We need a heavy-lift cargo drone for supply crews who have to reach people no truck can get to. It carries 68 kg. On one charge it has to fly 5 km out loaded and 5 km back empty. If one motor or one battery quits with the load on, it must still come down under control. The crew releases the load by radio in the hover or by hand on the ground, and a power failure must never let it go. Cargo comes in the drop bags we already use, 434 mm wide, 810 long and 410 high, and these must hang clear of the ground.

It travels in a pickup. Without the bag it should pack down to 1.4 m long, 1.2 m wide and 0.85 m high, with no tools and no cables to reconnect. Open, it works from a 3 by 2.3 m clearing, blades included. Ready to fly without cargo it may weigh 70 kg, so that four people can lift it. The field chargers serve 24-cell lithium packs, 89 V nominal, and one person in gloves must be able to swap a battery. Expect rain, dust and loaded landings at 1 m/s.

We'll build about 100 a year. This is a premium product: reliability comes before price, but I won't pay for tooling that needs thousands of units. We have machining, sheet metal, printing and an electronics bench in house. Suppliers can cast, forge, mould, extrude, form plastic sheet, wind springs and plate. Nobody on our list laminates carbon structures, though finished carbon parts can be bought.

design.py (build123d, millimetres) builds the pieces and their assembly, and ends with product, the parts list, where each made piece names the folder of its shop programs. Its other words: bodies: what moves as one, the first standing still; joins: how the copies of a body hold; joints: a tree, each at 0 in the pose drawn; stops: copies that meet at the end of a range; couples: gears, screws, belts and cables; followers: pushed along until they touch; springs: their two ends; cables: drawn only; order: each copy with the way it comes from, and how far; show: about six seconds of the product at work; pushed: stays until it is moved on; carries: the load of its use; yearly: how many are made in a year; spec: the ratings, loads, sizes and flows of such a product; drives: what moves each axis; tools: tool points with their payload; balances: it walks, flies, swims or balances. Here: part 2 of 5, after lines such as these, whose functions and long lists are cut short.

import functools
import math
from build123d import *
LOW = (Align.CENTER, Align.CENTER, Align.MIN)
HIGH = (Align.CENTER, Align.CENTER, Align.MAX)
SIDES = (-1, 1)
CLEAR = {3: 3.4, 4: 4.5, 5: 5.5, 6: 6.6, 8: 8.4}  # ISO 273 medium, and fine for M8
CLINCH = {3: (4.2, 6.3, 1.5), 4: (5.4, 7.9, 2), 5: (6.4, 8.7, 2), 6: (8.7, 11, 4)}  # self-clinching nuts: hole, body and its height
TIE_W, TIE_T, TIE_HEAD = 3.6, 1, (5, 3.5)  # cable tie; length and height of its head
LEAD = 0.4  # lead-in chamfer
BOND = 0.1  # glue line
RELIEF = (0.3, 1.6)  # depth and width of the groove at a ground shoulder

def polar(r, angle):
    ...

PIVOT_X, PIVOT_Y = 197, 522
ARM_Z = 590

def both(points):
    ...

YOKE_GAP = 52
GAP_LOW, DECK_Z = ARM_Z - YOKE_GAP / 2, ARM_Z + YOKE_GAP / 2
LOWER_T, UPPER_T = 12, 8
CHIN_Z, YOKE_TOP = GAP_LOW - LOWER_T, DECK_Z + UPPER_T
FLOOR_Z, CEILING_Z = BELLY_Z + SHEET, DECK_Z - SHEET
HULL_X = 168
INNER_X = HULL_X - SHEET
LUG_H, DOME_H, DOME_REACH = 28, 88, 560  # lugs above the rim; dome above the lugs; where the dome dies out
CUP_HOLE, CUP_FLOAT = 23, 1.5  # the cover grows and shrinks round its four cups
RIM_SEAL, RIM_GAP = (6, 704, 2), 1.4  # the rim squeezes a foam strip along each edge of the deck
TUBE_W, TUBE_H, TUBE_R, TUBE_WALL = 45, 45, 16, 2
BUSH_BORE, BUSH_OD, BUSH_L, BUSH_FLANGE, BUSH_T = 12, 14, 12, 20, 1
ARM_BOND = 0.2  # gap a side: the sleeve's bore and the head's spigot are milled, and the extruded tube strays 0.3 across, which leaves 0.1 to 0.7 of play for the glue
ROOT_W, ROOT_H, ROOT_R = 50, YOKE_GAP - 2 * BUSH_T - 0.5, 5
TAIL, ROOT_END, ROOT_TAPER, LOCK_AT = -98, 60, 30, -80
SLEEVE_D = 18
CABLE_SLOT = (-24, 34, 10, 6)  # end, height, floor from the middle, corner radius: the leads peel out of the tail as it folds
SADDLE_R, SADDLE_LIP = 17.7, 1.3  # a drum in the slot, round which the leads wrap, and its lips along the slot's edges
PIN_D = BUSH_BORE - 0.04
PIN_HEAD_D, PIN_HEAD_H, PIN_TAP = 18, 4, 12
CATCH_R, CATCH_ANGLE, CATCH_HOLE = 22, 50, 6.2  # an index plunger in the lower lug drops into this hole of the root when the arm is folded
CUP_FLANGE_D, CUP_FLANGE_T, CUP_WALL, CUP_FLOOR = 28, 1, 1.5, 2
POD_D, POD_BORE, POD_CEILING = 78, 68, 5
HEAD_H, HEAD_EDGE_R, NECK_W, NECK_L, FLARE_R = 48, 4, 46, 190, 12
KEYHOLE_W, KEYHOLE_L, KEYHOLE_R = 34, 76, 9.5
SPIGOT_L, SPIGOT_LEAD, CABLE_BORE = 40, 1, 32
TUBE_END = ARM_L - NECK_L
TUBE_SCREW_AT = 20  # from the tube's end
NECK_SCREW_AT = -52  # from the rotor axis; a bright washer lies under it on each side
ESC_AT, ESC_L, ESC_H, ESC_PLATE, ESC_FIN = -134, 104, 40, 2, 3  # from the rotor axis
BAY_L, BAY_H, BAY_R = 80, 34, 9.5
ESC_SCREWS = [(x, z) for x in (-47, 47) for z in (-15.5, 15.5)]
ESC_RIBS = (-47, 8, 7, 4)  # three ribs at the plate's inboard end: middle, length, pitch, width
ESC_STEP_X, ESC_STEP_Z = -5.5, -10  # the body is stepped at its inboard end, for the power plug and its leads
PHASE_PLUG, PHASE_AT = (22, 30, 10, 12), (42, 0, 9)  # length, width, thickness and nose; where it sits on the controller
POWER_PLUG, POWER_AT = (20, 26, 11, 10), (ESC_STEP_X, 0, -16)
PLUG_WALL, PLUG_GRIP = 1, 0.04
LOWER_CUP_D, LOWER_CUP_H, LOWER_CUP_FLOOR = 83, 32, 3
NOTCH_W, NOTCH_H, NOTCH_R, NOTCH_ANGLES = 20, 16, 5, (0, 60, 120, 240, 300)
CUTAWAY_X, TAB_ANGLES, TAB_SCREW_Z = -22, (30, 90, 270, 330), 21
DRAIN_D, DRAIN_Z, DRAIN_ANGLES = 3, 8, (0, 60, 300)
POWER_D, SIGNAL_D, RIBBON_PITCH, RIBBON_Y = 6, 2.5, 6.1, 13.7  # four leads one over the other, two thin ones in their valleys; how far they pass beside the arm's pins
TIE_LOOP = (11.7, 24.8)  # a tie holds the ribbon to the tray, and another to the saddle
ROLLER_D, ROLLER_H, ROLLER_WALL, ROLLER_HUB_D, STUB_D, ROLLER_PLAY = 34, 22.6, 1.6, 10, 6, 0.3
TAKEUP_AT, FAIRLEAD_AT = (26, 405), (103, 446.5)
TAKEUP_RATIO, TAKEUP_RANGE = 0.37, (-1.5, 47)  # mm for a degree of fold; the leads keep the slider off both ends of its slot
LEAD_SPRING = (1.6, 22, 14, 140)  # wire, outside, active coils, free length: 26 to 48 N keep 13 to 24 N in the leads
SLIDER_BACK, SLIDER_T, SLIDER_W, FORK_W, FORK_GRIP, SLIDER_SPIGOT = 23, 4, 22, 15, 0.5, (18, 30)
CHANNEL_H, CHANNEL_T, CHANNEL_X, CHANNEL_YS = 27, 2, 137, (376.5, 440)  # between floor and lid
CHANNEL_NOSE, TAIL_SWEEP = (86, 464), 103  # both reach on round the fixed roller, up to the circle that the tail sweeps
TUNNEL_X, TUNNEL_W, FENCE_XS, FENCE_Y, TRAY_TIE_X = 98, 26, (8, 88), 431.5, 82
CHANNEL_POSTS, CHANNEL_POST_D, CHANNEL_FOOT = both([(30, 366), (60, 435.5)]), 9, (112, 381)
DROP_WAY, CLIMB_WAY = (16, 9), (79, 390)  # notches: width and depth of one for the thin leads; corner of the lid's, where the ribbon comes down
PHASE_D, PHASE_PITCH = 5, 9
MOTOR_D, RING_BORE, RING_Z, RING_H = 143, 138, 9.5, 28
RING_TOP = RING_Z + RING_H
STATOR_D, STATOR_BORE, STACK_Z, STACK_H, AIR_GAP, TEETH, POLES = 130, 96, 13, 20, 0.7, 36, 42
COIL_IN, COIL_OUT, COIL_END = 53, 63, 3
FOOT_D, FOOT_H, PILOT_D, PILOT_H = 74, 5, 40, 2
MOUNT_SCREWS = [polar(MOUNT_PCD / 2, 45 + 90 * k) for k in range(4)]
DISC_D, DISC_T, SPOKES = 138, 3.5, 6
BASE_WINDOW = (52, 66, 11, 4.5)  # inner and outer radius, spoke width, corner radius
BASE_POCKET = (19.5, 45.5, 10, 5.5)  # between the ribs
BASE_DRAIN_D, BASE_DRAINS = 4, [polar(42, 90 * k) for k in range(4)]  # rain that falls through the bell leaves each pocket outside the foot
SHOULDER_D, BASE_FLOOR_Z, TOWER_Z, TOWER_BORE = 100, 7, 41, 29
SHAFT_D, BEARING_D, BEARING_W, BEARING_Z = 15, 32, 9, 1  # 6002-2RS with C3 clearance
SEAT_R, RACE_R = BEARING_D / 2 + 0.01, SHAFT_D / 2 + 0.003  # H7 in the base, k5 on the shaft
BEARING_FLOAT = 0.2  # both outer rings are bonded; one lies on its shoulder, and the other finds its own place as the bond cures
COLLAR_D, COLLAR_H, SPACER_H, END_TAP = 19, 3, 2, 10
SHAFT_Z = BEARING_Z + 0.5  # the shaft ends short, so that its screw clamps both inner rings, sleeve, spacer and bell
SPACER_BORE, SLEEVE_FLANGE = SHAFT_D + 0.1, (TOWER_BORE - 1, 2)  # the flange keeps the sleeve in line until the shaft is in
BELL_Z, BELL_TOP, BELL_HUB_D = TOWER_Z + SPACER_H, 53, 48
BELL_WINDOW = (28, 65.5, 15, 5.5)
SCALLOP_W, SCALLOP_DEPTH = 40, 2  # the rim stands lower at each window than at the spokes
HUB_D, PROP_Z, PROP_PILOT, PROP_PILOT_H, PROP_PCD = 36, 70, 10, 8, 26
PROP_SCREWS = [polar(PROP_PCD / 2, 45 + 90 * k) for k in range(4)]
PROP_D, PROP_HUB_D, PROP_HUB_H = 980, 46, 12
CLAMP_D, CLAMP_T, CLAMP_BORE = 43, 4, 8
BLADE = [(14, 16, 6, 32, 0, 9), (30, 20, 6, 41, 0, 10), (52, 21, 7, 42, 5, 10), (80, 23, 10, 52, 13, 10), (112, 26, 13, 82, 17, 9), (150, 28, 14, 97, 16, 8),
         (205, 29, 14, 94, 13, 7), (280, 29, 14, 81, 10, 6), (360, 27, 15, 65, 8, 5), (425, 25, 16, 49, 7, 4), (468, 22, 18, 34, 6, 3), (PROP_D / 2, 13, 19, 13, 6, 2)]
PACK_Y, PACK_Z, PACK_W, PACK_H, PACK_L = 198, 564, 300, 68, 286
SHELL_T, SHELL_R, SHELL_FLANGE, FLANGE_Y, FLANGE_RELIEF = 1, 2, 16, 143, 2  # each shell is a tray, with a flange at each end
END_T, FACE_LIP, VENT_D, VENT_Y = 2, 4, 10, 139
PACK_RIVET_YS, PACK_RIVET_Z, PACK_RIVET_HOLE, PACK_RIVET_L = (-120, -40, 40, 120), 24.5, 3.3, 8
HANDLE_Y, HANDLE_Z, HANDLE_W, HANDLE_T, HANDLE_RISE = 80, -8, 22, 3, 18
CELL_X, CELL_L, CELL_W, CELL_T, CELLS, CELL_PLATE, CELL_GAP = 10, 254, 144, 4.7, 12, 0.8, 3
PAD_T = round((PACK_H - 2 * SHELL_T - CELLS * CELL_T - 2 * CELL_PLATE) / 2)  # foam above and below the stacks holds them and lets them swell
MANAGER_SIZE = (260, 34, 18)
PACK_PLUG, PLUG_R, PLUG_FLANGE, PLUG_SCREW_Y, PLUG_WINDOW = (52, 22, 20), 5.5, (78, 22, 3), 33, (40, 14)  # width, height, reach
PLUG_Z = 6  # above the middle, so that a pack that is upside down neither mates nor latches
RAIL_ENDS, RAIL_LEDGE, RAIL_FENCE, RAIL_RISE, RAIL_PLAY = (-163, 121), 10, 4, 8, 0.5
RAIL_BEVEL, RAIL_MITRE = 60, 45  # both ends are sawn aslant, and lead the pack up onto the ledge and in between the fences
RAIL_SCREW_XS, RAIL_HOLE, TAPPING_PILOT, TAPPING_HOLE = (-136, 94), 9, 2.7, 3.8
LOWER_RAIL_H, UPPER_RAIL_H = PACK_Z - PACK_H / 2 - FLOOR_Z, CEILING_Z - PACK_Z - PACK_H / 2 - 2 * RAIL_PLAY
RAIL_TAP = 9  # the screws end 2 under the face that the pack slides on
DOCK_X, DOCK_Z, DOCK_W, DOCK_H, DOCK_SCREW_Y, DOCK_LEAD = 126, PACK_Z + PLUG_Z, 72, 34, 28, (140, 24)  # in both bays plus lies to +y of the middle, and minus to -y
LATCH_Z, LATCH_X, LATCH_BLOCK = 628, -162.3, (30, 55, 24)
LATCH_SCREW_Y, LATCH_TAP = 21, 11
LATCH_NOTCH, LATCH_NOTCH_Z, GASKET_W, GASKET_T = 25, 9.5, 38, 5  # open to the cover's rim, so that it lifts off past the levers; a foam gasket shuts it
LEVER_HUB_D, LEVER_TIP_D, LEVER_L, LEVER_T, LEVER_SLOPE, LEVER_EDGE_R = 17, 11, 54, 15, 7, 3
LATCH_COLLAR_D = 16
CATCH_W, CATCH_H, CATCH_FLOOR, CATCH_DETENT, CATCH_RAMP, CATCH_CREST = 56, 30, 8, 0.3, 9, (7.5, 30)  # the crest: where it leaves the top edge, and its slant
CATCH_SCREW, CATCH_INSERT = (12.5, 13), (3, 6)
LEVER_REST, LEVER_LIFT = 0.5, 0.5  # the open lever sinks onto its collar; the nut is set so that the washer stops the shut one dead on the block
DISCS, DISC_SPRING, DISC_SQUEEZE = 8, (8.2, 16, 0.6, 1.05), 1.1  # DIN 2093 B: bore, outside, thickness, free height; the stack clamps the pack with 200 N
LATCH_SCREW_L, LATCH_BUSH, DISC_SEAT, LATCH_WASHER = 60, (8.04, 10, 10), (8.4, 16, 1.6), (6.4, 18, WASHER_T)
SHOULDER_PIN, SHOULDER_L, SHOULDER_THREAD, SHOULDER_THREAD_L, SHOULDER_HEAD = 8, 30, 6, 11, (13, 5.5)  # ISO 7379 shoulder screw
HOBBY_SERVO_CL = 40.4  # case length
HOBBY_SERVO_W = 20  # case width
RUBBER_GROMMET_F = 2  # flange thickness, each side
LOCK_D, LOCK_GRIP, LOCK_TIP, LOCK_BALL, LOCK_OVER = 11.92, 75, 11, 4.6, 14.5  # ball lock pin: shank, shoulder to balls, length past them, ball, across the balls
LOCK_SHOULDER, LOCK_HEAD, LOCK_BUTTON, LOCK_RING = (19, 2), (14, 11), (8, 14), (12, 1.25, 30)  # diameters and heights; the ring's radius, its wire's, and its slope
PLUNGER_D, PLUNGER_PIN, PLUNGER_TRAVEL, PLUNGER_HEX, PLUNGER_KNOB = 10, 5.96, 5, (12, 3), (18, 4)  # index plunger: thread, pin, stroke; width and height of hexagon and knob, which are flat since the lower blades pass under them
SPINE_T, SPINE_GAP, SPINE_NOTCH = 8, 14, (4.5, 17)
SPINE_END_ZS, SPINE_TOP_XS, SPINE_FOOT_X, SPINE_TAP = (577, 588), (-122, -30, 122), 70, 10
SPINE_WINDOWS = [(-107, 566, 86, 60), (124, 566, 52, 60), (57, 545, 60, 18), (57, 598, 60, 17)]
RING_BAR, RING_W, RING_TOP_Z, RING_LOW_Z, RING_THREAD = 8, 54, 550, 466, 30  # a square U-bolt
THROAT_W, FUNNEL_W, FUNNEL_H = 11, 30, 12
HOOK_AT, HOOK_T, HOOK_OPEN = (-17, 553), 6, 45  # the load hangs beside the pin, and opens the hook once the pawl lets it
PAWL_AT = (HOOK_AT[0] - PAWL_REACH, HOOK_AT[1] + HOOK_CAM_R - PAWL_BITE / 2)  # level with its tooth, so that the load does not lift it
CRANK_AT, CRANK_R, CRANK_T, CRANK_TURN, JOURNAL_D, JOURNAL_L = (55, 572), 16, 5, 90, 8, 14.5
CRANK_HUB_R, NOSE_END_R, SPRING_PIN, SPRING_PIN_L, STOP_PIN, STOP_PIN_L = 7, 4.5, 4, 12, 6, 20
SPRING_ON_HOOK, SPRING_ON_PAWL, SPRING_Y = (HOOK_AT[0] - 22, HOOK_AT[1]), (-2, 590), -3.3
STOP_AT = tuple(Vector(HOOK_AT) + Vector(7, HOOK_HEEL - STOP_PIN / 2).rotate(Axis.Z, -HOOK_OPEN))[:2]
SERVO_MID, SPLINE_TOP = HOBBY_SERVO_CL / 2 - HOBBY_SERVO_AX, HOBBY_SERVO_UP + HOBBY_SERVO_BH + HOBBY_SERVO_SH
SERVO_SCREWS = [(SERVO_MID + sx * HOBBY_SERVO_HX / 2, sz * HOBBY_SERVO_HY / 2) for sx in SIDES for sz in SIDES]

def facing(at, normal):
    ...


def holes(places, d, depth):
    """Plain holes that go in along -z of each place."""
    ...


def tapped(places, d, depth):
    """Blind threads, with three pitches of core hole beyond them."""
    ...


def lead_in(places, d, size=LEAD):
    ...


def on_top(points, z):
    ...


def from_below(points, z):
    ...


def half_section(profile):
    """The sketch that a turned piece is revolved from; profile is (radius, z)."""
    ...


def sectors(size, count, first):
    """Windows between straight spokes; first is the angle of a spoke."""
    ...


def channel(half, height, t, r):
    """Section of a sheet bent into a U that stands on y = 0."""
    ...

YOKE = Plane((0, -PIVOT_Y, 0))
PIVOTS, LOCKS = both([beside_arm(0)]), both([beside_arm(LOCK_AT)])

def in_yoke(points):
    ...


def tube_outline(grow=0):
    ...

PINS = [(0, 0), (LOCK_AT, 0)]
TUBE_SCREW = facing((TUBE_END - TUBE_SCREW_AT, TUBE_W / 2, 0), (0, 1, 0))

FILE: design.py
def cable_slot():
    end, height, floor, corner = CABLE_SLOT
    with BuildSketch(Plane.XZ.offset(-floor)) as sketch:
        with Locations((end + TAIL / 2, 0)):
            RectangleRounded(-TAIL, height, corner)
    return sketch.sketch


def make_arm_tube():
    outside, inside, slot = Plane.YZ.offset(TAIL) * tube_outline(), Plane.YZ.offset(TAIL) * tube_outline(-TUBE_WALL), cable_slot()
    with BuildPart() as tube:
        extrude(outside, TUBE_END - TAIL)
        extrude(inside, TUBE_END - TAIL, mode=Mode.SUBTRACT)
        holes(on_top(PINS, TUBE_H), SLEEVE_D, 2 * TUBE_H)
        holes([TUBE_SCREW], CLEAR[4], 2 * TUBE_WALL)
        extrude(slot, -TUBE_W, mode=Mode.SUBTRACT)
    return tube.part


ROOT_LIP, ROOT_RUN = ARM_BOND + 0.8, 13  # how far the tapered end stands off the tube; length of the taper


def make_root_sleeve():
    bore, slot = Plane.YZ.offset(TAIL) * tube_outline(ARM_BOND), cable_slot()
    run_out = Plane.YZ.offset(ROOT_END - ROOT_RUN) * tube_outline(ROOT_LIP + ROOT_RUN * math.tan(math.radians(ROOT_TAPER)))
    with BuildPart() as sleeve:
        with BuildSketch(Plane.YZ.offset(TAIL)):
            RectangleRounded(ROOT_W, ROOT_H, ROOT_R)
        extrude(amount=ROOT_END - ROOT_RUN - TAIL)
        extrude(run_out, ROOT_RUN, taper=ROOT_TAPER)
        with BuildSketch(Plane.YZ.offset(TAIL)):
            RectangleRounded(ROOT_W, ROOT_H, ROOT_R)
        extrude(amount=ROOT_END - TAIL, mode=Mode.INTERSECT)
        extrude(bore, ROOT_END - TAIL, mode=Mode.SUBTRACT)
        holes(on_top(PINS, ROOT_H), SLEEVE_D, 2 * ROOT_H)
        holes(on_top([polar(CATCH_R, CATCH_ANGLE)], ROOT_H), CATCH_HOLE, 2 * ROOT_H)
        extrude(slot, -ROOT_W, mode=Mode.SUBTRACT)
    return sleeve.part


def tie_loop(inside, grow=0):
    """A cable tie round leads that run along x; its head is at +y, and grow makes the room for it."""
    wide, high = inside
    with BuildPart() as tie:
        with BuildSketch(Plane.YZ):
            RectangleRounded(wide + 2 * (TIE_T + grow), high + 2 * (TIE_T + grow), PHASE_D / 2 + TIE_T + grow)
            with Locations((wide / 2, 0)):
                Rectangle(TIE_HEAD[1] + grow, TIE_HEAD[0] + 2 * grow, align=(Align.MIN, Align.CENTER))
            RectangleRounded(wide, high, PHASE_D / 2, mode=Mode.SUBTRACT)
        extrude(amount=TIE_W / 2 + grow, both=True)
    return tie.part


def make_lead_tie():
    return tie_loop(TIE_LOOP)


def make_phase_tie():
    return tie_loop((PHASE_D + 0.8, 2 * PHASE_PITCH + PHASE_D + 0.6))


SADDLE_AT = (CABLE_SLOT[0] - CABLE_SLOT[3], ROOT_W / 2 - 0.2 - SADDLE_R)
SADDLE_TIE = Pos(SADDLE_AT[0] + 1, TIE_LOOP[0] / 2 - RIBBON_Y - POWER_D / 2 - SIGNAL_D + 1, 0)


def make_cable_saddle():
    """It fills the end of the slot, and is bonded in."""
    end, height, floor, corner = CABLE_SLOT
    inner, outer, tie = SADDLE_AT[1] - SADDLE_R, SADDLE_AT[1] + SADDLE_R, SADDLE_TIE * tie_loop(TIE_LOOP, ROLLER_PLAY)
    with BuildPart() as saddle:
        with BuildSketch():
            with Locations(SADDLE_AT):
                Circle(SADDLE_R)
                Rectangle(corner, 2 * SADDLE_R, align=(Align.MIN, Align.CENTER))
        extrude(amount=height / 2, both=True)
        with Locations(*[(TAIL, outer, s * (height - SADDLE_LIP - 2 * BOND) / 2) for s in SIDES]):
            Box(SADDLE_AT[0] - TAIL, outer - floor - 1, SADDLE_LIP, align=(Align.MIN, Align.MAX, Align.CENTER))
        with BuildSketch(Plane.XZ.offset(-inner)):
            with Locations((end + TAIL / 2, 0)):
                RectangleRounded(-TAIL - 2 * BOND, height - 2 * BOND, corner - BOND)
        extrude(amount=inner - outer, mode=Mode.INTERSECT)
        holes(on_top([(SADDLE_AT[0] - 4, SADDLE_AT[1] + 2)], height / 2), 14, height)
        add(tie, mode=Mode.SUBTRACT)
    return saddle.part


def ring_profile(bore, outside, length, lead=LEAD):
    a, b = bore / 2, outside / 2
    return [(a + lead, 0), (b - lead, 0), (b, lead), (b, length - lead), (b - lead, length), (a + lead, length), (a, length - lead), (a, lead)]


def relieved(r, shoulder):
    """The last of a ground round, up to the shoulder above it."""
    depth, width = RELIEF
    return [(r, shoulder - width), (r - depth, shoulder - width), (r - depth, shoulder)]


PIN_SLEEVE = ring_profile(BUSH_OD, SLEEVE_D - 0.05, ROOT_H)  # bonded through sleeve and tube
PIN_L = YOKE_TOP - CHIN_Z
PIVOT_PIN = [(0, -PIN_L), (PIN_D / 2 - 1, -PIN_L), (PIN_D / 2, 1 - PIN_L), *relieved(PIN_D / 2, 0), (PIN_HEAD_D / 2, 0), (PIN_HEAD_D / 2, PIN_HEAD_H - LEAD), (PIN_HEAD_D / 2 - LEAD, PIN_HEAD_H), (0, PIN_HEAD_H)]
CUP_H, CUP_R = LUG_H - UPPER_T - PIN_HEAD_H, CUP_HOLE / 2 - CUP_FLOAT
LUG_CUP = [(CLEAR[6] / 2, 0), (CUP_R - 1, 0), (CUP_R, 1), (CUP_R, CUP_H), (CUP_FLANGE_D / 2, CUP_H), (CUP_FLANGE_D / 2, CUP_H + CUP_FLANGE_T - LEAD), (CUP_FLANGE_D / 2 - LEAD, CUP_H + CUP_FLANGE_T),
           (CUP_R - CUP_WALL, CUP_H + CUP_FLANGE_T), (CUP_R - CUP_WALL, CUP_FLOOR), (CLEAR[6] / 2, CUP_FLOOR)]


def turned(profile):
    section = half_section(profile)
    with BuildPart() as piece:
        revolve(section, Axis.Z)
    return piece.part


def make_pin_sleeve():
    return turned(PIN_SLEEVE)


def make_pivot_pin():
    with BuildPart() as pin:
        add(turned(PIVOT_PIN))
        tapped([Pos(0, 0, PIN_HEAD_H), *from_below([(0, 0)], -PIN_L)], 6, PIN_TAP)
    return pin.part


BALL_Z, BALL_SINK = -LOCK_GRIP - LOCK_BALL / 2, 1.4


def make_lock_ball():
    with BuildPart() as ball:
        Sphere(LOCK_BALL / 2)
    return ball.part


def make_lock_pin():
    """Its button frees the two balls; the ring lies in the recess, and swings up for a finger."""
    r, tip = LOCK_D / 2, -LOCK_GRIP - LOCK_TIP
    (shoulder, low), (head, high), (button, top) = LOCK_SHOULDER, LOCK_HEAD, LOCK_BUTTON
    ring, wire, slope = LOCK_RING
    with BuildPart() as pin:
        add(turned([(0, tip), (r - 1.8, tip), (r, tip + 1.8), (r, 0), (shoulder / 2, 0), (shoulder / 2, low), (head / 2, low), (head / 2, high), (button / 2, high), (button / 2, top), (0, top)]))
        holes([facing((0, r, BALL_Z), (0, 1, 0))], LOCK_BALL + 0.1, LOCK_D)
        with Locations(Pos(0, 0, (low + high) / 2) * Rot(0, slope, 0) * Pos(-ring, 0, 0)):
            Torus(ring, wire)
    return pin.part


PLUNGER_OUT = (YOKE_GAP - ROOT_H) / 2  # while the arm is open, the pin bears on the root's underside


def make_fold_plunger():
    """It is screwed up into the lug; z = 0 is the chin's underside."""
    with BuildPart() as body:
        Cylinder(PLUNGER_D / 2, LOWER_T, align=LOW)
        with BuildSketch():
            RegularPolygon(PLUNGER_HEX[0] / 2, 6, major_radius=False)
        extrude(amount=-PLUNGER_HEX[1])
        holes([Pos(0, 0, LOWER_T)], PLUNGER_PIN + 0.06, LOWER_T + PLUNGER_HEX[1])
    return body.part


def make_fold_plunger_pin():
    r, top, (knob, high) = PLUNGER_PIN / 2, LOWER_T + PLUNGER_OUT, PLUNGER_KNOB
    neck = PLUNGER_OUT - PLUNGER_TRAVEL - PLUNGER_HEX[1]
    return turned([(0, neck - high), (knob / 2 - LEAD, neck - high), (knob / 2, neck - high + LEAD), (knob / 2, neck - high / 4), (knob / 3, neck), (r, neck),
                   (r, top - LEAD), (r - LEAD, top), (0, top)])


def make_lug_cup():
    return turned(LUG_CUP)


def keyhole(d, width, length, flare, end=0):
    with BuildSketch() as sketch:
        Circle(d / 2)
        with Locations((-length / 2, 0)):
            Rectangle(length, width)
        fillet(sketch.vertices().filter_by_position(Axis.X, -d / 2, -1), flare)
        if end:
            fillet(sketch.vertices().group_by(Axis.X)[0], end)
    return sketch.sketch


TAB_Z = TAB_SCREW_Z - LOWER_CUP_FLOOR - HEAD_H / 2
NECK_SCREWS = [facing((NECK_SCREW_AT, s * NECK_W / 2, 0), (0, s, 0)) for s in SIDES]


def radial(angles, r, z):
    return [facing((*polar(r, a), z), (*polar(1, a), 0)) for a in angles]


def make_arm_head():
    """Motor pod, neck with the controllers' bay, and the spigot for the tube; the origin is on the rotor axis."""
    outline, room = keyhole(POD_D, NECK_W, NECK_L, FLARE_R), Plane.XY.offset(-HEAD_H / 2) * keyhole(POD_BORE, KEYHOLE_W, KEYHOLE_L, KEYHOLE_R, KEYHOLE_R)
    spigot = Plane.YZ.offset(-NECK_L - SPIGOT_L) * tube_outline(-TUBE_WALL - ARM_BOND)
    with BuildPart() as head:
        extrude(outline, HEAD_H / 2, both=True)
        rims = head.edges().group_by(Axis.Z)[0] + head.edges().group_by(Axis.Z)[-1]
        fillet([e for e in rims if e.center().X > 1 - NECK_L], HEAD_EDGE_R)
        extrude(spigot, SPIGOT_L)
        chamfer(head.faces().sort_by(Axis.X)[0].edges(), SPIGOT_LEAD)
        extrude(room, HEAD_H - POD_CEILING, mode=Mode.SUBTRACT)
        with BuildSketch(Plane.XZ):
            with Locations((ESC_AT, 0)):
                RectangleRounded(BAY_L, BAY_H, BAY_R)
        extrude(amount=NECK_W, both=True, mode=Mode.SUBTRACT)
        mouth = facing((-NECK_L - SPIGOT_L, 0, 0), (-1, 0, 0))
        holes([mouth], CABLE_BORE, NECK_L + SPIGOT_L + ESC_AT)
        holes([Pos(0, 0, HEAD_H / 2)], PILOT_D, POD_CEILING)
        lead_in([Pos(0, 0, HEAD_H / 2)], PILOT_D)
        holes(on_top(MOUNT_SCREWS, HEAD_H / 2), CLEAR[5], POD_CEILING)
        holes(radial(TAB_ANGLES, POD_D / 2, TAB_Z), 4, 7)
        holes([facing((-NECK_L - TUBE_SCREW_AT, TUBE_W / 2, 0), (0, 1, 0))], 4, TUBE_W)
        tapped([facing((ESC_AT + x, s * NECK_W / 2, z), (0, s, 0)) for x, z in ESC_SCREWS for s in SIDES], 3, 7)
        holes(NECK_SCREWS, 6, NECK_W / 2)
    return head.part


CUP_BORE = POD_D + 0.2
LOWER_CUP = [(PILOT_D / 2 + LEAD, 0), (LOWER_CUP_D / 2 - 1, 0), (LOWER_CUP_D / 2, 1), (LOWER_CUP_D / 2, LOWER_CUP_H), (CUP_BORE / 2 + LEAD, LOWER_CUP_H), (CUP_BORE / 2, LOWER_CUP_H - LEAD),
             (CUP_BORE / 2, LOWER_CUP_FLOOR), (PILOT_D / 2, LOWER_CUP_FLOOR), (PILOT_D / 2, LEAD)]


def make_lower_cup():
    with BuildPart() as notch:
        with BuildSketch(Plane.YZ.offset(POD_D / 4)) as sketch:
            with Locations((0, LOWER_CUP_H)):
                SlotOverall(2 * NOTCH_H, NOTCH_W, rotation=90)
            with Locations((0, LOWER_CUP_H + 10)):
                Rectangle(2 * NOTCH_W, 20)
            fillet([v for v in sketch.vertices() if abs(v.Y - LOWER_CUP_H) < 0.01 and abs(v.X) < NOTCH_W - 1], NOTCH_R)
        extrude(amount=POD_D / 2)
    with BuildPart() as cup:
        add(turned(LOWER_CUP))
        with Locations(*[Rot(0, 0, a) for a in NOTCH_ANGLES]):
            add(notch.part, mode=Mode.SUBTRACT)
        with Locations((CUTAWAY_X - 20, 0, LOWER_CUP_FLOOR)):  # open toward the neck
            Box(40, 2 * LOWER_CUP_D, LOWER_CUP_H, align=LOW, mode=Mode.SUBTRACT)
        holes(on_top(MOUNT_SCREWS, LOWER_CUP_FLOOR), CLEAR[5], LOWER_CUP_FLOOR)
        holes(radial(TAB_ANGLES, LOWER_CUP_D / 2, TAB_SCREW_Z), CLEAR[4], 5)
        holes(radial(DRAIN_ANGLES, LOWER_CUP_D / 2, DRAIN_Z), DRAIN_D, 5)
    return cup.part


# ---------------------------------------------------------------- lead take-up; tray and lid share the yokes' origin, at the height of the arms
STUB_HOLE, PEG_X = STUB_D + 2 * ROLLER_PLAY, SLIDER_BACK - STUB_D / 2
TUNNEL_END = CHANNEL_X - CHANNEL_T
LEAD_SPRING_L = TUNNEL_END - TAKEUP_AT[0] - SLIDER_BACK
TRAY_TIES = [Pos(s * TRAY_TIE_X, CHANNEL_YS[0] + TIE_LOOP[0] / 2, 0) * Rot(0, 0, 180) for s in SIDES]


def channel_outline(lid):
    """Floor and lid: a slot guides each slider and its roller, and a hole holds each fixed roller."""
    (near, far), (nose_x, nose_y), (first, last) = CHANNEL_YS, CHANNEL_NOSE, TAKEUP_RANGE
    with BuildSketch(YOKE) as sketch:
        half = [(CHANNEL_X, near), (CHANNEL_X, nose_y), (nose_x, nose_y), (nose_x, far)]
        Polygon(*half, *[(-x, y) for x, y in half[::-1]], align=None)
        with Locations(*[(x, (y + near) / 2 + 2) for x, y in CHANNEL_POSTS if y < near]):
            SlotCenterToCenter(near + 4 - CHANNEL_POSTS[0][1], CHANNEL_POST_D, rotation=90)
        with Locations(*PIVOTS):
            Circle(TAIL_SWEEP, mode=Mode.SUBTRACT)
        with Locations((0, near)):
            RectangleRounded(DROP_WAY[0], 2 * DROP_WAY[1], 3, mode=Mode.SUBTRACT)
        if lid:
            with Locations(*both([(CLIMB_WAY[0] + 50, CLIMB_WAY[1] - 20)])):
                RectangleRounded(100, 40, 3, mode=Mode.SUBTRACT)
        with Locations(*both([(TAKEUP_AT[0] + (first + last + PEG_X) / 2, TAKEUP_AT[1])])):
            SlotOverall(last - first + PEG_X + STUB_D, STUB_HOLE, mode=Mode.SUBTRACT)
    return sketch.sketch


CHANNEL_HOLES = {STUB_HOLE: in_yoke(both([FAIRLEAD_AT])), CLEAR[4]: in_yoke(CHANNEL_POSTS)}


def make_lead_tray():
    floor, low, ties = channel_outline(False), -CHANNEL_H / 2, [YOKE.location * tie * tie_loop(TIE_LOOP, ROLLER_PLAY) for tie in TRAY_TIES]
    with BuildPart() as tray:
        extrude(Pos(0, 0, low) * floor, -CHANNEL_T)
        with BuildSketch(YOKE.offset(low)):
            with Locations(*both([(sum(FENCE_XS) / 2, y) for y in (CHANNEL_YS[0] + CHANNEL_T / 2, FENCE_Y)])):
                Rectangle(FENCE_XS[1] - FENCE_XS[0], CHANNEL_T)
            with Locations(*both([((TUNNEL_X + CHANNEL_X) / 2, TAKEUP_AT[1])])):
                Rectangle(CHANNEL_X - TUNNEL_X, TUNNEL_W)
            with Locations(*CHANNEL_POSTS):
                Circle(CHANNEL_POST_D / 2)
        extrude(amount=CHANNEL_H)
        with BuildSketch(YOKE.offset(low)):
            with Locations(*CHANNEL_POSTS, *both([CHANNEL_FOOT])):
                Circle(CHANNEL_POST_D / 2)
        extrude(amount=GAP_LOW - ARM_Z - low)
        holes([facing((s * TUNNEL_X, TAKEUP_AT[1] - PIVOT_Y, 0), (-s, 0, 0)) for s in SIDES], LEAD_SPRING[1] + 1, TUNNEL_END - TUNNEL_X)
        for d, points in CHANNEL_HOLES.items():
            holes(on_top(points, -low), d, YOKE_GAP)
        add(ties, mode=Mode.SUBTRACT)
    return tray.part


def make_lead_lid():
    return plate(channel_outline(True), CHANNEL_T, CHANNEL_HOLES)


HUB_TOP, STUB_TOP = CHANNEL_H / 2 - ROLLER_PLAY, CHANNEL_H / 2 + CHANNEL_T


def make_lead_roller():
    rim, hub, stub, top, web = ROLLER_D / 2, ROLLER_HUB_D / 2, STUB_D / 2, ROLLER_H / 2, ROLLER_WALL / 2
    half = [(rim, top - LEAD), (rim - LEAD, top), (rim - ROLLER_WALL, top), (rim - ROLLER_WALL, web), (hub, web), (hub, HUB_TOP), (stub, HUB_TOP), (stub, STUB_TOP - LEAD), (stub - LEAD, STUB_TOP), (0, STUB_TOP)]
    return turned([(r, -z) for r, z in half[::-1]] + half)


def make_lead_slider():
    """Its fork snaps onto the roller's hub, its pegs run in the slots, and the spring sits on its spigot at +x."""
    spigot, length = SLIDER_SPIGOT
    with BuildPart() as slider:
        with BuildSketch():
            with Locations(((SLIDER_BACK - ROLLER_HUB_D / 2) / 2, 0)):
                Rectangle(SLIDER_BACK + ROLLER_HUB_D / 2, FORK_W)
            Circle(ROLLER_HUB_D / 2 + 0.2, mode=Mode.SUBTRACT)
            Rectangle(ROLLER_HUB_D, ROLLER_HUB_D - 2 * FORK_GRIP, align=(Align.MAX, Align.CENTER), mode=Mode.SUBTRACT)
            SlotCenterPoint((0, 0), (ROLLER_HUB_D + 5, 0), 4, mode=Mode.SUBTRACT)  # lets the jaws spring
        extrude(amount=HUB_TOP, both=True)
        Box(2 * SLIDER_BACK, FORK_W, ROLLER_H + 2 * ROLLER_PLAY, mode=Mode.SUBTRACT)
        with Locations((SLIDER_BACK - SLIDER_T / 2, 0, 0)):
            Box(SLIDER_T, SLIDER_W, 2 * HUB_TOP)
        with Locations(*on_top([(PEG_X, 0)], HUB_TOP), *from_below([(PEG_X, 0)], -HUB_TOP)):
            Cylinder(STUB_D / 2, STUB_TOP - HUB_TOP, align=LOW)
        with Locations(facing((SLIDER_BACK, 0, 0), (1, 0, 0))):
            Cylinder(spigot / 2, length, align=LOW)
        chamfer(slider.edges().group_by(Axis.X)[-1], 1)
        holes([facing((SLIDER_BACK + length, 0, 0), (1, 0, 0))], spigot - 4, length)
    return slider.part


def make_lead_spring():
    return coil_spring(LEAD_SPRING, LEAD_SPRING_L)


# ---------------------------------------------------------------- motor
DISC_TOP, STACK_TOP = FOOT_H + DISC_T, STACK_Z + STACK_H
STATOR_SEAT, SPIGOT_D = STATOR_BORE - 0.06, PILOT_D - 0.06
BASE = [(SEAT_R + LEAD, -PILOT_H), (SPIGOT_D / 2 - LEAD, -PILOT_H), (SPIGOT_D / 2, LEAD - PILOT_H), (SPIGOT_D / 2, 0), (FOOT_D / 2, 0), (FOOT_D / 2, FOOT_H), (DISC_D / 2, FOOT_H),
        (DISC_D / 2, DISC_TOP), (SHOULDER_D / 2, DISC_TOP), (SHOULDER_D / 2, STACK_Z), (STATOR_SEAT / 2, STACK_Z), (STATOR_SEAT / 2, STACK_TOP - LEAD), (STATOR_SEAT / 2 - LEAD, STACK_TOP),
        (BASE_POCKET[0], STACK_TOP), (BASE_POCKET[0], TOWER_Z), (SEAT_R + LEAD, TOWER_Z), (SEAT_R, TOWER_Z - LEAD), (SEAT_R, TOWER_Z - BEARING_W),
        (TOWER_BORE / 2, TOWER_Z - BEARING_W), (TOWER_BORE / 2, BEARING_Z + BEARING_W + BEARING_FLOAT), (SEAT_R, BEARING_Z + BEARING_W + BEARING_FLOAT), (SEAT_R, LEAD - PILOT_H)]

def make_motor_base():
    windows, pockets = sectors(BASE_WINDOW, SPOKES, 30), Plane.XY.offset(BASE_FLOOR_Z) * sectors(BASE_POCKET, 4, 45)
    with BuildPart() as base:
        add(turned(BASE))
        with BuildSketch(Plane.XY.offset(STACK_Z)):  # the room between the bearing tower and the stator's seat
            Circle(BASE_POCKET[1])
            Circle(BASE_POCKET[0], mode=Mode.SUBTRACT)
        extrude(amount=STACK_H, mode=Mode.SUBTRACT)
        extrude(pockets, STACK_Z - BASE_FLOOR_Z, mode=Mode.SUBTRACT)
        extrude(windows, DISC_TOP, mode=Mode.SUBTRACT)
        holes(on_top(MOUNT_SCREWS, STACK_Z), 5, STACK_Z)
        holes(on_top(BASE_DRAINS, BASE_FLOOR_Z), BASE_DRAIN_D, BASE_FLOOR_Z - FOOT_H)
    return base.part


RIM_R, RIM_TOP, SKIRT_Z = RING_BORE / 2 - 0.03, RING_TOP + 3.5, STACK_TOP + 0.5  # the skirt is bonded into the magnet ring
BELL_BORE_R, SKIRT_R = SHAFT_D / 2 - 0.01, RING_BORE / 2 - 2.5
BELL = [(SKIRT_R, SKIRT_Z), (RIM_R - LEAD, SKIRT_Z), (RIM_R, SKIRT_Z + LEAD), (RIM_R, RING_TOP), (MOTOR_D / 2, RING_TOP), (MOTOR_D / 2, RIM_TOP - 1), (MOTOR_D / 2 - 1, RIM_TOP), (SKIRT_R, RIM_TOP),
        (BELL_HUB_D / 2, BELL_TOP - 3), (BELL_HUB_D / 2, BELL_TOP), (BELL_BORE_R + LEAD, BELL_TOP), (BELL_BORE_R, BELL_TOP - LEAD), (BELL_BORE_R, BELL_Z), (BELL_HUB_D / 2, BELL_Z), (SKIRT_R, RING_TOP)]
SHAFT = [(0, SHAFT_Z), (RACE_R - 0.8, SHAFT_Z), (RACE_R, SHAFT_Z + 0.8), *relieved(RACE_R, BELL_TOP), (COLLAR_D / 2, BELL_TOP), (COLLAR_D / 2, BELL_TOP + COLLAR_H - LEAD),
         (COLLAR_D / 2 - LEAD, BELL_TOP + COLLAR_H), (0, BELL_TOP + COLLAR_H)]
SLEEVE_L = TOWER_Z - BEARING_Z - 2 * BEARING_W
FLANGE_ZS = [(SLEEVE_L + s * SLEEVE_FLANGE[1]) / 2 for s in SIDES]
BEARING_SLEEVE = [(SPACER_BORE / 2 + LEAD, 0), (COLLAR_D / 2, 0), (COLLAR_D / 2, FLANGE_ZS[0]), *[(SLEEVE_FLANGE[0] / 2, z) for z in FLANGE_ZS], (COLLAR_D / 2, FLANGE_ZS[1]), (COLLAR_D / 2, SLEEVE_L),
                  (SPACER_BORE / 2 + LEAD, SLEEVE_L), (SPACER_BORE / 2, SLEEVE_L - LEAD), (SPACER_BORE / 2, LEAD)]
BEARING_SPACER = [(SPACER_BORE / 2, 0), (COLLAR_D / 2, 0), (COLLAR_D / 2, SPACER_H), (SPACER_BORE / 2, SPACER_H)]
SINK_6, SINK_4 = 2.24 * 6, 2.24 * 4  # ISO 10642 heads
END_WASHER_T = 4.5
END_WASHER = [(SINK_6 / 2, 0), (COLLAR_D / 2 - LEAD, 0), (COLLAR_D / 2, LEAD), (COLLAR_D / 2, END_WASHER_T), (CLEAR[6] / 2, END_WASHER_T), (CLEAR[6] / 2, (SINK_6 - CLEAR[6]) / 2)]
HUB_H, HUB_RECESS_R, PROP_PILOT_R = PROP_Z - BELL_TOP, COLLAR_D / 2 + 0.03, PROP_PILOT / 2 - 0.03
PROP_HUB = [(0, COLLAR_H + 0.5), (HUB_RECESS_R, COLLAR_H + 0.5), (HUB_RECESS_R, LEAD), (HUB_RECESS_R + LEAD, 0), (HUB_D / 2 - LEAD, 0), (HUB_D / 2, LEAD), (HUB_D / 2, HUB_H - LEAD), (HUB_D / 2 - LEAD, HUB_H),
            (PROP_PILOT_R, HUB_H), (PROP_PILOT_R, HUB_H + PROP_PILOT_H - 1), (PROP_PILOT_R - 1, HUB_H + PROP_PILOT_H), (0, HUB_H + PROP_PILOT_H)]
CLAMP = [(CLAMP_BORE / 2, 0), (CLAMP_D / 2, 0), (CLAMP_D / 2, CLAMP_T - 1), (CLAMP_D / 2 - 1, CLAMP_T), (CLAMP_BORE / 2, CLAMP_T)]


def scallops():
    with BuildSketch(Plane.XY.offset(RIM_TOP - SCALLOP_DEPTH)) as sketch:
        with PolarLocations(MOTOR_D / 2, SPOKES, 180 / SPOKES):
            RectangleRounded(36, SCALLOP_W, 8)
    return sketch.sketch


def make_motor_bell():
    windows, notches = sectors(BELL_WINDOW, SPOKES, 0), scallops()
    with BuildPart() as bell:
        add(turned(BELL))
        extrude(windows, BELL_TOP, mode=Mode.SUBTRACT)
        extrude(notches, BELL_TOP, mode=Mode.SUBTRACT)
        holes(on_top(PROP_SCREWS, BELL_TOP), 4, BELL_TOP - BELL_Z)
    return bell.part


def make_motor_shaft():
    with BuildPart() as shaft:
        add(turned(SHAFT))
        tapped(from_below([(0, 0)], SHAFT_Z), 6, END_TAP)
    return shaft.part


def make_bearing_sleeve():
    return turned(BEARING_SLEEVE)


def make_bearing_spacer():
    return turned(BEARING_SPACER)


def make_end_washer():
    return turned(END_WASHER)


def make_propeller_hub():
    with BuildPart() as hub:
        add(turned(PROP_HUB))
        holes(on_top(PROP_SCREWS, HUB_H), CLEAR[4], HUB_H)
    return hub.part


def make_clamp_plate():
    with BuildPart() as plate:
        add(turned(CLAMP))
        with Locations(*on_top(PROP_SCREWS, CLAMP_T)):
            CounterSinkHole(CLEAR[4] / 2, SINK_4 / 2, counter_sink_angle=90)
    return plate.part


TOOTH_W = 4


def make_stator_core():
    with BuildPart() as core:
        with BuildSketch(Plane.XY.offset(STACK_Z)):
            Circle(STATOR_D / 2)
            Circle(COIL_OUT + 0.5, mode=Mode.SUBTRACT)
            with PolarLocations(STATOR_D / 2, TEETH, 180 / TEETH):
                Rectangle(6, 2.5, mode=Mode.SUBTRACT)  # slot mouths
            with PolarLocations((COIL_IN + COIL_OUT) / 2 - 0.5, TEETH):
                Rectangle(COIL_OUT - COIL_IN + 3, TOOTH_W)
            Circle(COIL_IN - 1)
            Circle(STATOR_BORE / 2, mode=Mode.SUBTRACT)
        extrude(amount=STACK_H)
    return core.part


def make_stator_winding():
    with BuildPart() as coil:
        with BuildSketch(Plane.YZ.offset(COIL_IN)):
            with Locations((0, STACK_Z + STACK_H / 2)):
                RectangleRounded(TOOTH_W + 4.6, STACK_H + 2 * COIL_END, 3)
                Rectangle(TOOTH_W, STACK_H, mode=Mode.SUBTRACT)
        extrude(amount=COIL_OUT - COIL_IN)
    with BuildPart() as winding:
        with Locations((0, 0, DISC_TOP + 0.7)):  # the connections from coil to coil
            Cylinder(COIL_OUT - 2, 1.5, align=LOW)
            Cylinder(COIL_IN + 2, 1.5, align=LOW, mode=Mode.SUBTRACT)
        with PolarLocations(0, TEETH):
            add(coil.part)
    return winding.part


def make_magnet_ring():
    with BuildPart() as ring:
        with BuildSketch(Plane.XY.offset(STACK_Z)):
            with PolarLocations(STATOR_D / 2 + AIR_GAP + 2, POLES):
                Rectangle(4, 8)
        extrude(amount=STACK_H)
        with BuildSketch(Plane.XY.offset(RING_Z)):
            Circle(MOTOR_D / 2)
            Circle(RING_BORE / 2, mode=Mode.SUBTRACT)
        extrude(amount=RING_H)
    return ring.part


def aerofoil(r, ahead, high, chord, angle, thick, hand):
    """A cambered section; near the hub it swells to an oval."""
    foil = min(max((r - 30) / 80, 0), 1)

    def point(u, side):
        wing = 5 * (0.2969 * math.sqrt(u) - 0.126 * u - 0.3516 * u ** 2 + 0.2843 * u ** 3 - 0.1015 * u ** 4)
        half = thick * (foil * wing + (1 - foil) * math.sqrt(u * (1.02 - u))) + 0.3 * u
        back, up = polar(u * chord, angle), polar(side * half + foil * 0.14 * chord * u * (1 - u), angle)
        return (r, hand * (ahead - back[0] - up[1]), high - back[1] + up[0])
    stations = (1, 0.8, 0.55, 0.3, 0.12, 0.03)
    points = [point(u, 1) for u in stations] + [point(0, 0)] + [point(u, -1) for u in stations[::-1]]
    return Wire([Edge.make_spline(points, parameters=list(range(len(points)))), Edge.make_line(points[-1], points[0])])


def propeller(hand):
    blade = Solid.make_loft([aerofoil(*row, hand) for row in BLADE])
    with BuildPart() as prop:
        Cylinder(PROP_HUB_D / 2, PROP_HUB_H, align=LOW)
        with PolarLocations(0, 2):
            add(blade)
        holes([Pos(0, 0, PROP_HUB_H)], PROP_PILOT, PROP_HUB_H)
        holes(on_top(PROP_SCREWS, PROP_HUB_H), 4.2, PROP_HUB_H)
    return prop.part


def make_propeller_ccw():
    return propeller(1)


def make_propeller_cw():
    return propeller(-1)


ESC_DEPTH = NECK_W / 2 - 1


PHASE_SOCKET, POWER_SOCKET = Pos(PHASE_AT), Pos(POWER_AT) * Rot(0, 0, 180)


def make_speed_controller():
    """Finned plate on z = 0, the potted board below it; the phase socket faces +x and the power socket -x."""
    with BuildPart() as esc:
        with BuildSketch():
            RectangleRounded(ESC_L, ESC_H, 3)
        extrude(amount=ESC_PLATE)
        with BuildSketch():
            RectangleRounded(BAY_L - 1, BAY_H - 1, BAY_R)
        extrude(amount=-ESC_DEPTH)
        with Locations((ESC_STEP_X, 0, ESC_STEP_Z)):
            Box(BAY_L, BAY_H, ESC_DEPTH, align=(Align.MAX, Align.CENTER, Align.MAX), mode=Mode.SUBTRACT)
        with Locations((-8, 0, ESC_PLATE)):
            with GridLocations(5.5, 0, 12, 1):
                Box(2, ESC_H - 2, ESC_FIN, align=LOW)
        with Locations((ESC_RIBS[0], 0, ESC_PLATE)):
            with GridLocations(0, ESC_RIBS[2], 1, 3):
                Box(ESC_RIBS[1], ESC_RIBS[3], ESC_FIN, align=LOW)
        with Locations((PHASE_AT[0], 0, 0)):
            Box(PHASE_PLUG[3] + 3, PHASE_PLUG[1] + 1, PHASE_AT[2] + PHASE_PLUG[2] / 2 + 0.5, align=(Align.MAX, Align.CENTER, Align.MIN))
        for socket, (_, wide, thick, nose) in ((PHASE_SOCKET, PHASE_PLUG), (POWER_SOCKET, POWER_PLUG)):
            with Locations(socket):
                Box(nose, wide - 2 * PLUG_WALL, thick - 2 * PLUG_WALL, align=(Align.MAX, Align.CENTER, Align.CENTER), mode=Mode.SUBTRACT)
        holes(on_top(ESC_SCREWS, ESC_PLATE), CLEAR[3], ESC_PLATE)
    return esc.part


def motor_plug(length, wide, thick, nose):
    with BuildPart() as plug:
        with BuildSketch(Plane.YZ):
            RectangleRounded(wide, thick, 2.5)
        extrude(amount=length)
        Box(nose, wide - 2 * PLUG_WALL, thick - 2 * PLUG_WALL + PLUG_GRIP, align=(Align.MAX, Align.CENTER, Align.CENTER))
    return plug.part


def make_phase_plug():
    return motor_plug(*PHASE_PLUG)


def make_power_plug():
    return motor_plug(*POWER_PLUG)


# ---------------------------------------------------------------- batteries; x runs into the hull from its left wall
PACK_RIVETS = [(y, s * PACK_RIVET_Z) for s in SIDES for y in PACK_RIVET_YS]
HANDLE_SCREWS, CATCH_SCREWS, PLUG_SCREWS = both([(HANDLE_Y, HANDLE_Z)]), both([CATCH_SCREW]), both([(PLUG_SCREW_Y, PLUG_Z)])
FACE_HOLES = {PACK_RIVET_HOLE: PACK_RIVETS, CLINCH[5][0]: HANDLE_SCREWS, CLEAR[3]: CATCH_SCREWS}
BACK_HOLES = {PACK_RIVET_HOLE: PACK_RIVETS, CLEAR[4]: PLUG_SCREWS, VENT_D: both([(VENT_Y, 0)])}
RELIEF_X = PACK_L / 2 - SHELL_T - SHELL_R - 1  # the end flanges are cut free to here


def make_pack_shell():
    sides, ends = Plane.YZ * channel(PACK_W / 2, (PACK_H - BOND) / 2, SHELL_T, SHELL_R), Plane.XZ * channel(PACK_L / 2, SHELL_FLANGE, SHELL_T, SHELL_R)
    with BuildPart() as shell:
        extrude(sides, PACK_L / 2, both=True)
        with Locations(*both([(RELIEF_X + 5, 0)])):
            Box(10, 2 * (FLANGE_Y + FLANGE_RELIEF), SHELL_T, align=LOW, mode=Mode.SUBTRACT)
        extrude(ends, FLANGE_Y, both=True)
        holes([facing((s * PACK_L / 2, y, PACK_H / 2 - PACK_RIVET_Z), (s, 0, 0)) for s in SIDES for y in PACK_RIVET_YS], PACK_RIVET_HOLE, SHELL_T)
    return shell.part


def face_outline():
    with BuildSketch() as sketch:
        RectangleRounded(PACK_W + 2 * FACE_LIP, PACK_H + 2 * FACE_LIP, 6)
    return sketch.sketch


def back_outline():
    with BuildSketch() as sketch:
        RectangleRounded(PACK_W, PACK_H, SHELL_R + SHELL_T)
        with Locations((0, PLUG_Z)):
            RectangleRounded(*PLUG_WINDOW, 3, mode=Mode.SUBTRACT)
    return sketch.sketch


def plate(outline, thick, rounds):
    """Lies in x y; rounds are its holes by size."""
    with BuildPart() as piece:
        extrude(outline, thick)
        for d, points in rounds.items():
            holes(on_top(points, thick), d, thick)
    return piece.part


def make_pack_face():
    return plate(face_outline(), END_T, FACE_HOLES)


def make_pack_back():
    return plate(back_outline(), END_T, BACK_HOLES)


def blade_flat(drop):
    """Half the width of the lever's flat inner face, so far below its axis."""
    return (LEVER_HUB_D + (LEVER_TIP_D - LEVER_HUB_D) * drop / (LEVER_L - LEVER_TIP_D / 2)) / 2 - LEVER_EDGE_R


def make_pack_catch():
    """Stands on the pack's face; a ramp on each side leads the lever's blade over a crest and into the groove."""
    hub, top, high = LATCH_Z - PACK_Z, PACK_H / 2 + FACE_LIP, CATCH_FLOOR + CATCH_DETENT
    flank = 2 * CATCH_DETENT / math.tan(math.radians(CATCH_RAMP))
    with BuildPart() as catch:
        with BuildSketch():
            with Locations((0, top - CATCH_H / 2)):
                RectangleRounded(CATCH_W, CATCH_H, 3)
        extrude(amount=high)
        for y in (top, top - CATCH_H):
            half = blade_flat(hub - y) + 0.2
            with BuildSketch(Plane.XZ.offset(-y)):
                Polygon((-half, CATCH_FLOOR), (half, CATCH_FLOOR), (half + flank, high + CATCH_DETENT), (-half - flank, high + CATCH_DETENT), align=None)
        loft(ruled=True, mode=Mode.SUBTRACT)
        with Locations(*[Pos(s * CATCH_CREST[0], top, high) * Rot(0, 0, s * CATCH_CREST[1]) * Rot(0, s * CATCH_RAMP, 0) for s in SIDES]):
            Box(2 * CATCH_W, 3 * CATCH_W, high, align=LOW, mode=Mode.SUBTRACT)
        holes(from_below(CATCH_SCREWS, 0), CATCH_INSERT[0] + 1, CATCH_INSERT[1] + 1)
    return catch.part


def make_pack_handle():
    """A strap that stands off the face between its screwed ends to take a hand."""
    with BuildPart() as handle:
        with BuildSketch(Plane.XZ):
            with BuildLine():
                FilletPolyline(*[(s * x, z + HANDLE_T / 2) for s in SIDES for x, z in ((HANDLE_Y + 12, 0), (HANDLE_Y - 16, 0), (HANDLE_Y - 34, HANDLE_RISE))[::-s]], radius=12)
            trace(line_width=HANDLE_T)
        extrude(amount=HANDLE_W / 2, both=True)
        holes(on_top(both([(HANDLE_Y, 0)]), HANDLE_T), CLEAR[5], HANDLE_T)
    return handle.part


TAB_L = PACK_L - MANAGER_SIZE[2] - CELL_X - CELL_L


def make_cell_stack():
    with BuildPart() as stack:
        with BuildSketch(Plane.YZ):
            with GridLocations(0, CELL_T, 1, CELLS):
                RectangleRounded(CELL_W, CELL_T, 1.5)
            with GridLocations(0, CELLS * CELL_T + CELL_PLATE, 1, 2):
                Rectangle(CELL_W, CELL_PLATE)
        extrude(amount=CELL_L)
        with Locations(*[(CELL_L + TAB_L / 2, s * 35, 0) for s in SIDES]):
            Box(TAB_L, 40, 3)
    return stack.part


def make_pack_pad():
    with BuildPart() as pad:
        Box(CELL_L, 2 * CELL_W + CELL_GAP, PAD_T, align=LOW)
    return pad.part


def make_battery_manager():
    with BuildPart() as manager:
        Box(*MANAGER_SIZE, align=HIGH)
        holes(on_top(PLUG_SCREWS, 0), 4, 10)
    return manager.part


def make_pack_plug():
    with BuildPart() as plug:
        with BuildSketch():
            RectangleRounded(*PACK_PLUG[:2], PLUG_R)
        extrude(amount=PACK_PLUG[2])
        chamfer(plug.edges().group_by(Axis.Z)[-1], 1.5)
        with BuildSketch():
            RectangleRounded(*PLUG_FLANGE[:2], PLUG_R)
        extrude(amount=PLUG_FLANGE[2])
        holes(on_top(both([(PLUG_SCREW_Y, 0)]), PLUG_FLANGE[2]), CLEAR[4], PLUG_FLANGE[2])
    return plug.part


def make_pack_socket():
    """Its back lies on the grommets in the hull's right wall, at z = 0."""
    depth = INNER_X - RUBBER_GROMMET_F - DOCK_X
    with BuildPart() as socket:
        with BuildSketch():
            RectangleRounded(DOCK_W, DOCK_H, 3)
        extrude(amount=-depth)
        with BuildSketch(Plane.XY.offset(-depth)):
            RectangleRounded(PACK_PLUG[0] + 0.4, PACK_PLUG[1] + 0.4, PLUG_R)
        extrude(amount=PACK_L + END_T + PACK_PLUG[2] - HULL_X - DOCK_X + 0.2, mode=Mode.SUBTRACT)
        holes(on_top(both([(DOCK_SCREW_Y, 0)]), 0), 4, 10)
    return socket.part


def rail_section(height):
    """From the screws' line: the pack slides on the ledge at -y, beside the fence at +y."""
    half = (RAIL_LEDGE + RAIL_FENCE) / 2
    return [(-half, 0), (half, 0), (half, height + RAIL_RISE), (half - RAIL_FENCE + 1.5, height + RAIL_RISE), (half - RAIL_FENCE, height + RAIL_RISE - 1.5), (half - RAIL_FENCE, height), (-half, height)]


RAIL_MID, RAIL_HALF = sum(RAIL_ENDS) / 2, (RAIL_ENDS[1] - RAIL_ENDS[0]) / 2
RAIL_HOLES = [(x - RAIL_MID, 0) for x in RAIL_SCREW_XS]
RAIL_CUT = RAIL_HALF - (RAIL_LEDGE + RAIL_FENCE) / 2 * math.tan(math.radians(RAIL_MITRE))  # where the saw crosses the screws' line


def rail(height):
    with BuildPart() as piece:
        with BuildSketch(Plane.YZ):
            Polygon(*rail_section(height), align=None)
        extrude(amount=RAIL_HALF + 1, both=True)
        for s in SIDES:
            split(bisect_by=Plane((s * RAIL_CUT, 0, 0), z_dir=(-s, math.tan(math.radians(RAIL_MITRE)), -math.tan(math.radians(RAIL_BEVEL)))))
        tapped(from_below(RAIL_HOLES, 0), 3, RAIL_TAP)
    return piece.part


def make_lower_rail():
    return rail(LOWER_RAIL_H)


def make_upper_rail():
    return rail(UPPER_RAIL_H)


LATCH_SPRING_L = DISCS * DISC_SPRING[3] - DISC_SQUEEZE
DISC_BORE, DISC_BORE_L = DISC_SPRING[1] + 0.5, LATCH_SPRING_L + DISC_SEAT[2] - LEVER_LIFT
LATCH_BORE = facing((LATCH_BLOCK[0], 0, LATCH_Z - DECK_Z), (1, 0, 0))


def make_latch_block():
    with BuildPart() as block:
        with Locations((LATCH_BLOCK[0] / 2, 0, 0)):
            Box(*LATCH_BLOCK, align=LOW)
        holes([LATCH_BORE], LATCH_BUSH[1], LATCH_BLOCK[0])
        holes([LATCH_BORE], DISC_BORE, DISC_BORE_L)
        tapped(from_below([(LATCH_BLOCK[0] / 2, s * LATCH_SCREW_Y) for s in SIDES], 0), 4, LATCH_TAP)
    return block.part


def gasket_outline():
    low, high = DECK_Z + RIM_SEAL[2] - LATCH_Z, DECK_Z + LATCH_BLOCK[2] - LATCH_Z
    with BuildSketch() as sketch:
        with Locations((0, (low + high) / 2)):
            RectangleRounded(GASKET_W, high - low, 2)
    return sketch.sketch


GASKET_HOLES = {LATCH_COLLAR_D + 0.4: [(0, 0)]}


def make_latch_gasket():
    return plate(gasket_outline(), GASKET_T, GASKET_HOLES)


LEVER_FACE, LEVER_SEAT = LATCH_X + HULL_X + END_T + CATCH_FLOOR, LATCH_SCREW_L - LATCH_BLOCK[0]  # from the block to the face that holds the pack, and to the screw's head
LEVER_BORE, LEVER_SPOT_D = SHOULDER_PIN + 0.02, SHOULDER_HEAD[0] + 1
LEVER_BACK = Plane((0, 0, LEVER_T), (1, 0, 0), (0, -math.sin(math.radians(LEVER_SLOPE)), math.cos(math.radians(LEVER_SLOPE))))
COLLAR_BORE, LATCH_COLLAR_L = SHOULDER_PIN + 0.2, LEVER_FACE - LEVER_REST
LATCH_COLLAR = [(COLLAR_BORE / 2, 0), (LATCH_COLLAR_D / 2, 0), (LATCH_COLLAR_D / 2, LATCH_COLLAR_L - LEAD), (LATCH_COLLAR_D / 2 - LEAD, LATCH_COLLAR_L), (COLLAR_BORE / 2, LATCH_COLLAR_L)]


def lever_outline():
    reach, hub, tip = LEVER_L - LEVER_TIP_D / 2, LEVER_HUB_D / 2, LEVER_TIP_D / 2
    lean = -math.degrees(math.asin((hub - tip) / reach))
    big, small = polar(hub, lean), polar(tip, lean)
    with BuildSketch() as sketch:
        with BuildLine():
            ThreePointArc(big, (0, hub), (-big[0], big[1]))
            ThreePointArc((small[0], small[1] - reach), (0, -LEVER_L), (-small[0], small[1] - reach))
            for s in SIDES:
                Line((s * big[0], big[1]), (s * small[0], small[1] - reach))
        make_face()
    return sketch.sketch


def make_latch_lever():
    """Its inner face lies on z = 0, and the blade hangs toward -y."""
    outline = lever_outline()
    with BuildPart() as lever:
        extrude(outline, 2 * LEVER_T)
        split(bisect_by=LEVER_BACK, keep=Keep.BOTTOM)
        fillet(lever.faces().sort_by(Axis.Z)[0].edges(), LEVER_EDGE_R)
        holes([Pos(0, 0, 2 * LEVER_T)], LEVER_BORE, 2 * LEVER_T)
        holes([Pos(0, 0, LEVER_SEAT - LEVER_FACE + LEVER_T)], LEVER_SPOT_D, LEVER_T)
    return lever.part


def make_latch_collar():
    return turned(LATCH_COLLAR)


def coil_spring(size, length):
    wire, outside, *_ = size
    with BuildPart() as spring:
        Cylinder(outside / 2, length, align=LOW)
        Cylinder(outside / 2 - wire, length, align=LOW, mode=Mode.SUBTRACT)
    return spring.part


def make_latch_spring():
    """The discs are stacked alternately."""
    (bore, outside, thick, _), step = DISC_SPRING, LATCH_SPRING_L / DISCS
    pairs = [2 * k * step for k in range(DISCS // 2)]
    rim = [spot for z in pairs for spot in ((outside / 2, z + thick), (bore / 2 + LEAD, z + step), (outside / 2, z + 2 * step - thick))]
    eye = [spot for z in pairs for spot in ((outside / 2 - LEAD, z), (bore / 2, z + step - thick), (bore / 2, z + step + thick))]
    return turned([(outside / 2, 0), *rim, (outside / 2, LATCH_SPRING_L), (outside / 2 - LEAD, LATCH_SPRING_L), *eye[::-1]])


# ---------------------------------------------------------------- release; flat pieces lie in x y, with y for the height
SPINE_MID = (FLOOR_Z + CEILING_Z) / 2


def in_spine(points):
    return [(x, z - SPINE_MID) for x, z in points]


SERVO_HOLES = [(CRANK_AT[0] + x, CRANK_AT[1] + z) for x, z in SERVO_SCREWS]
SPINE_EDGE_HOLES = [facing((x, z - SPINE_MID, SPINE_T / 2), normal) for x, z, normal in (
    *[(s * INNER_X, z, (s, 0, 0)) for s in SIDES for z in SPINE_END_ZS], *[(x, CEILING_Z, (0, 1, 0)) for x in SPINE_TOP_XS], *[(s * SPINE_FOOT_X, FLOOR_Z, (0, -1, 0)) for s in SIDES])]
SPINE_SEATS = [(SHOULDER_PIN + 0.02, [HOOK_AT, PAWL_AT]), (STOP_PIN - 0.02, [STOP_AT]), (JOURNAL_D, [CRANK_AT])]  # the servo's side has the first only
PIVOT_BORE, SPRING_PIN_HOLE = SHOULDER_PIN + 0.2, SPRING_PIN + BOND


def spine_outline(servo):
    step_x, step_z = INNER_X - SPINE_NOTCH[0], CEILING_Z - SPINE_NOTCH[1]
    right = [(THROAT_W / 2, RING_TOP_Z + 0.5), (THROAT_W / 2, FLOOR_Z + FUNNEL_H), (FUNNEL_W / 2, FLOOR_Z), (INNER_X - 3, FLOOR_Z), (INNER_X, FLOOR_Z + 3),
             (INNER_X, step_z - SPINE_NOTCH[0]), (step_x, step_z), (step_x, CEILING_Z)]
    with BuildSketch() as sketch:
        Polygon(*in_spine(right + [(-x, z) for x, z in right[::-1]]), align=None)
        with Locations(*in_spine([(0, right[0][1])])):  # the throat keeps the ring on the hook
            Circle(THROAT_W / 2, mode=Mode.SUBTRACT)
        for x, z, wide, high in SPINE_WINDOWS:
            with Locations(*in_spine([(x, z)])):
                RectangleRounded(wide, high, 8, mode=Mode.SUBTRACT)
        if servo:
            with Locations(*in_spine([(CRANK_AT[0] + SERVO_MID, CRANK_AT[1])])):
                RectangleRounded(HOBBY_SERVO_CL + 0.6, HOBBY_SERVO_W + 0.6, 1, mode=Mode.SUBTRACT)
    return sketch.sketch


def spine(servo):
    outline = spine_outline(servo)
    with BuildPart() as piece:
        extrude(outline, SPINE_T)
        for d, points in (SPINE_SEATS[0], (3, SERVO_HOLES)) if servo else SPINE_SEATS:
            holes(on_top(in_spine(points), SPINE_T), d, SPINE_T)
        tapped(SPINE_EDGE_HOLES, 4, SPINE_TAP)
    return piece.part


def make_servo_spine():
    return spine(True)


def make_journal_spine():
    return spine(False)


def about(pivot, *points):
    return [(x - pivot[0], z - pivot[1]) for x, z in points]


HOOK_HOLES = {PIVOT_BORE: [(0, 0)], SPRING_PIN_HOLE: about(HOOK_AT, SPRING_ON_HOOK)}
PAWL_HOLES = {PIVOT_BORE: [(0, 0)], SPRING_PIN_HOLE: about(PAWL_AT, SPRING_ON_PAWL)}
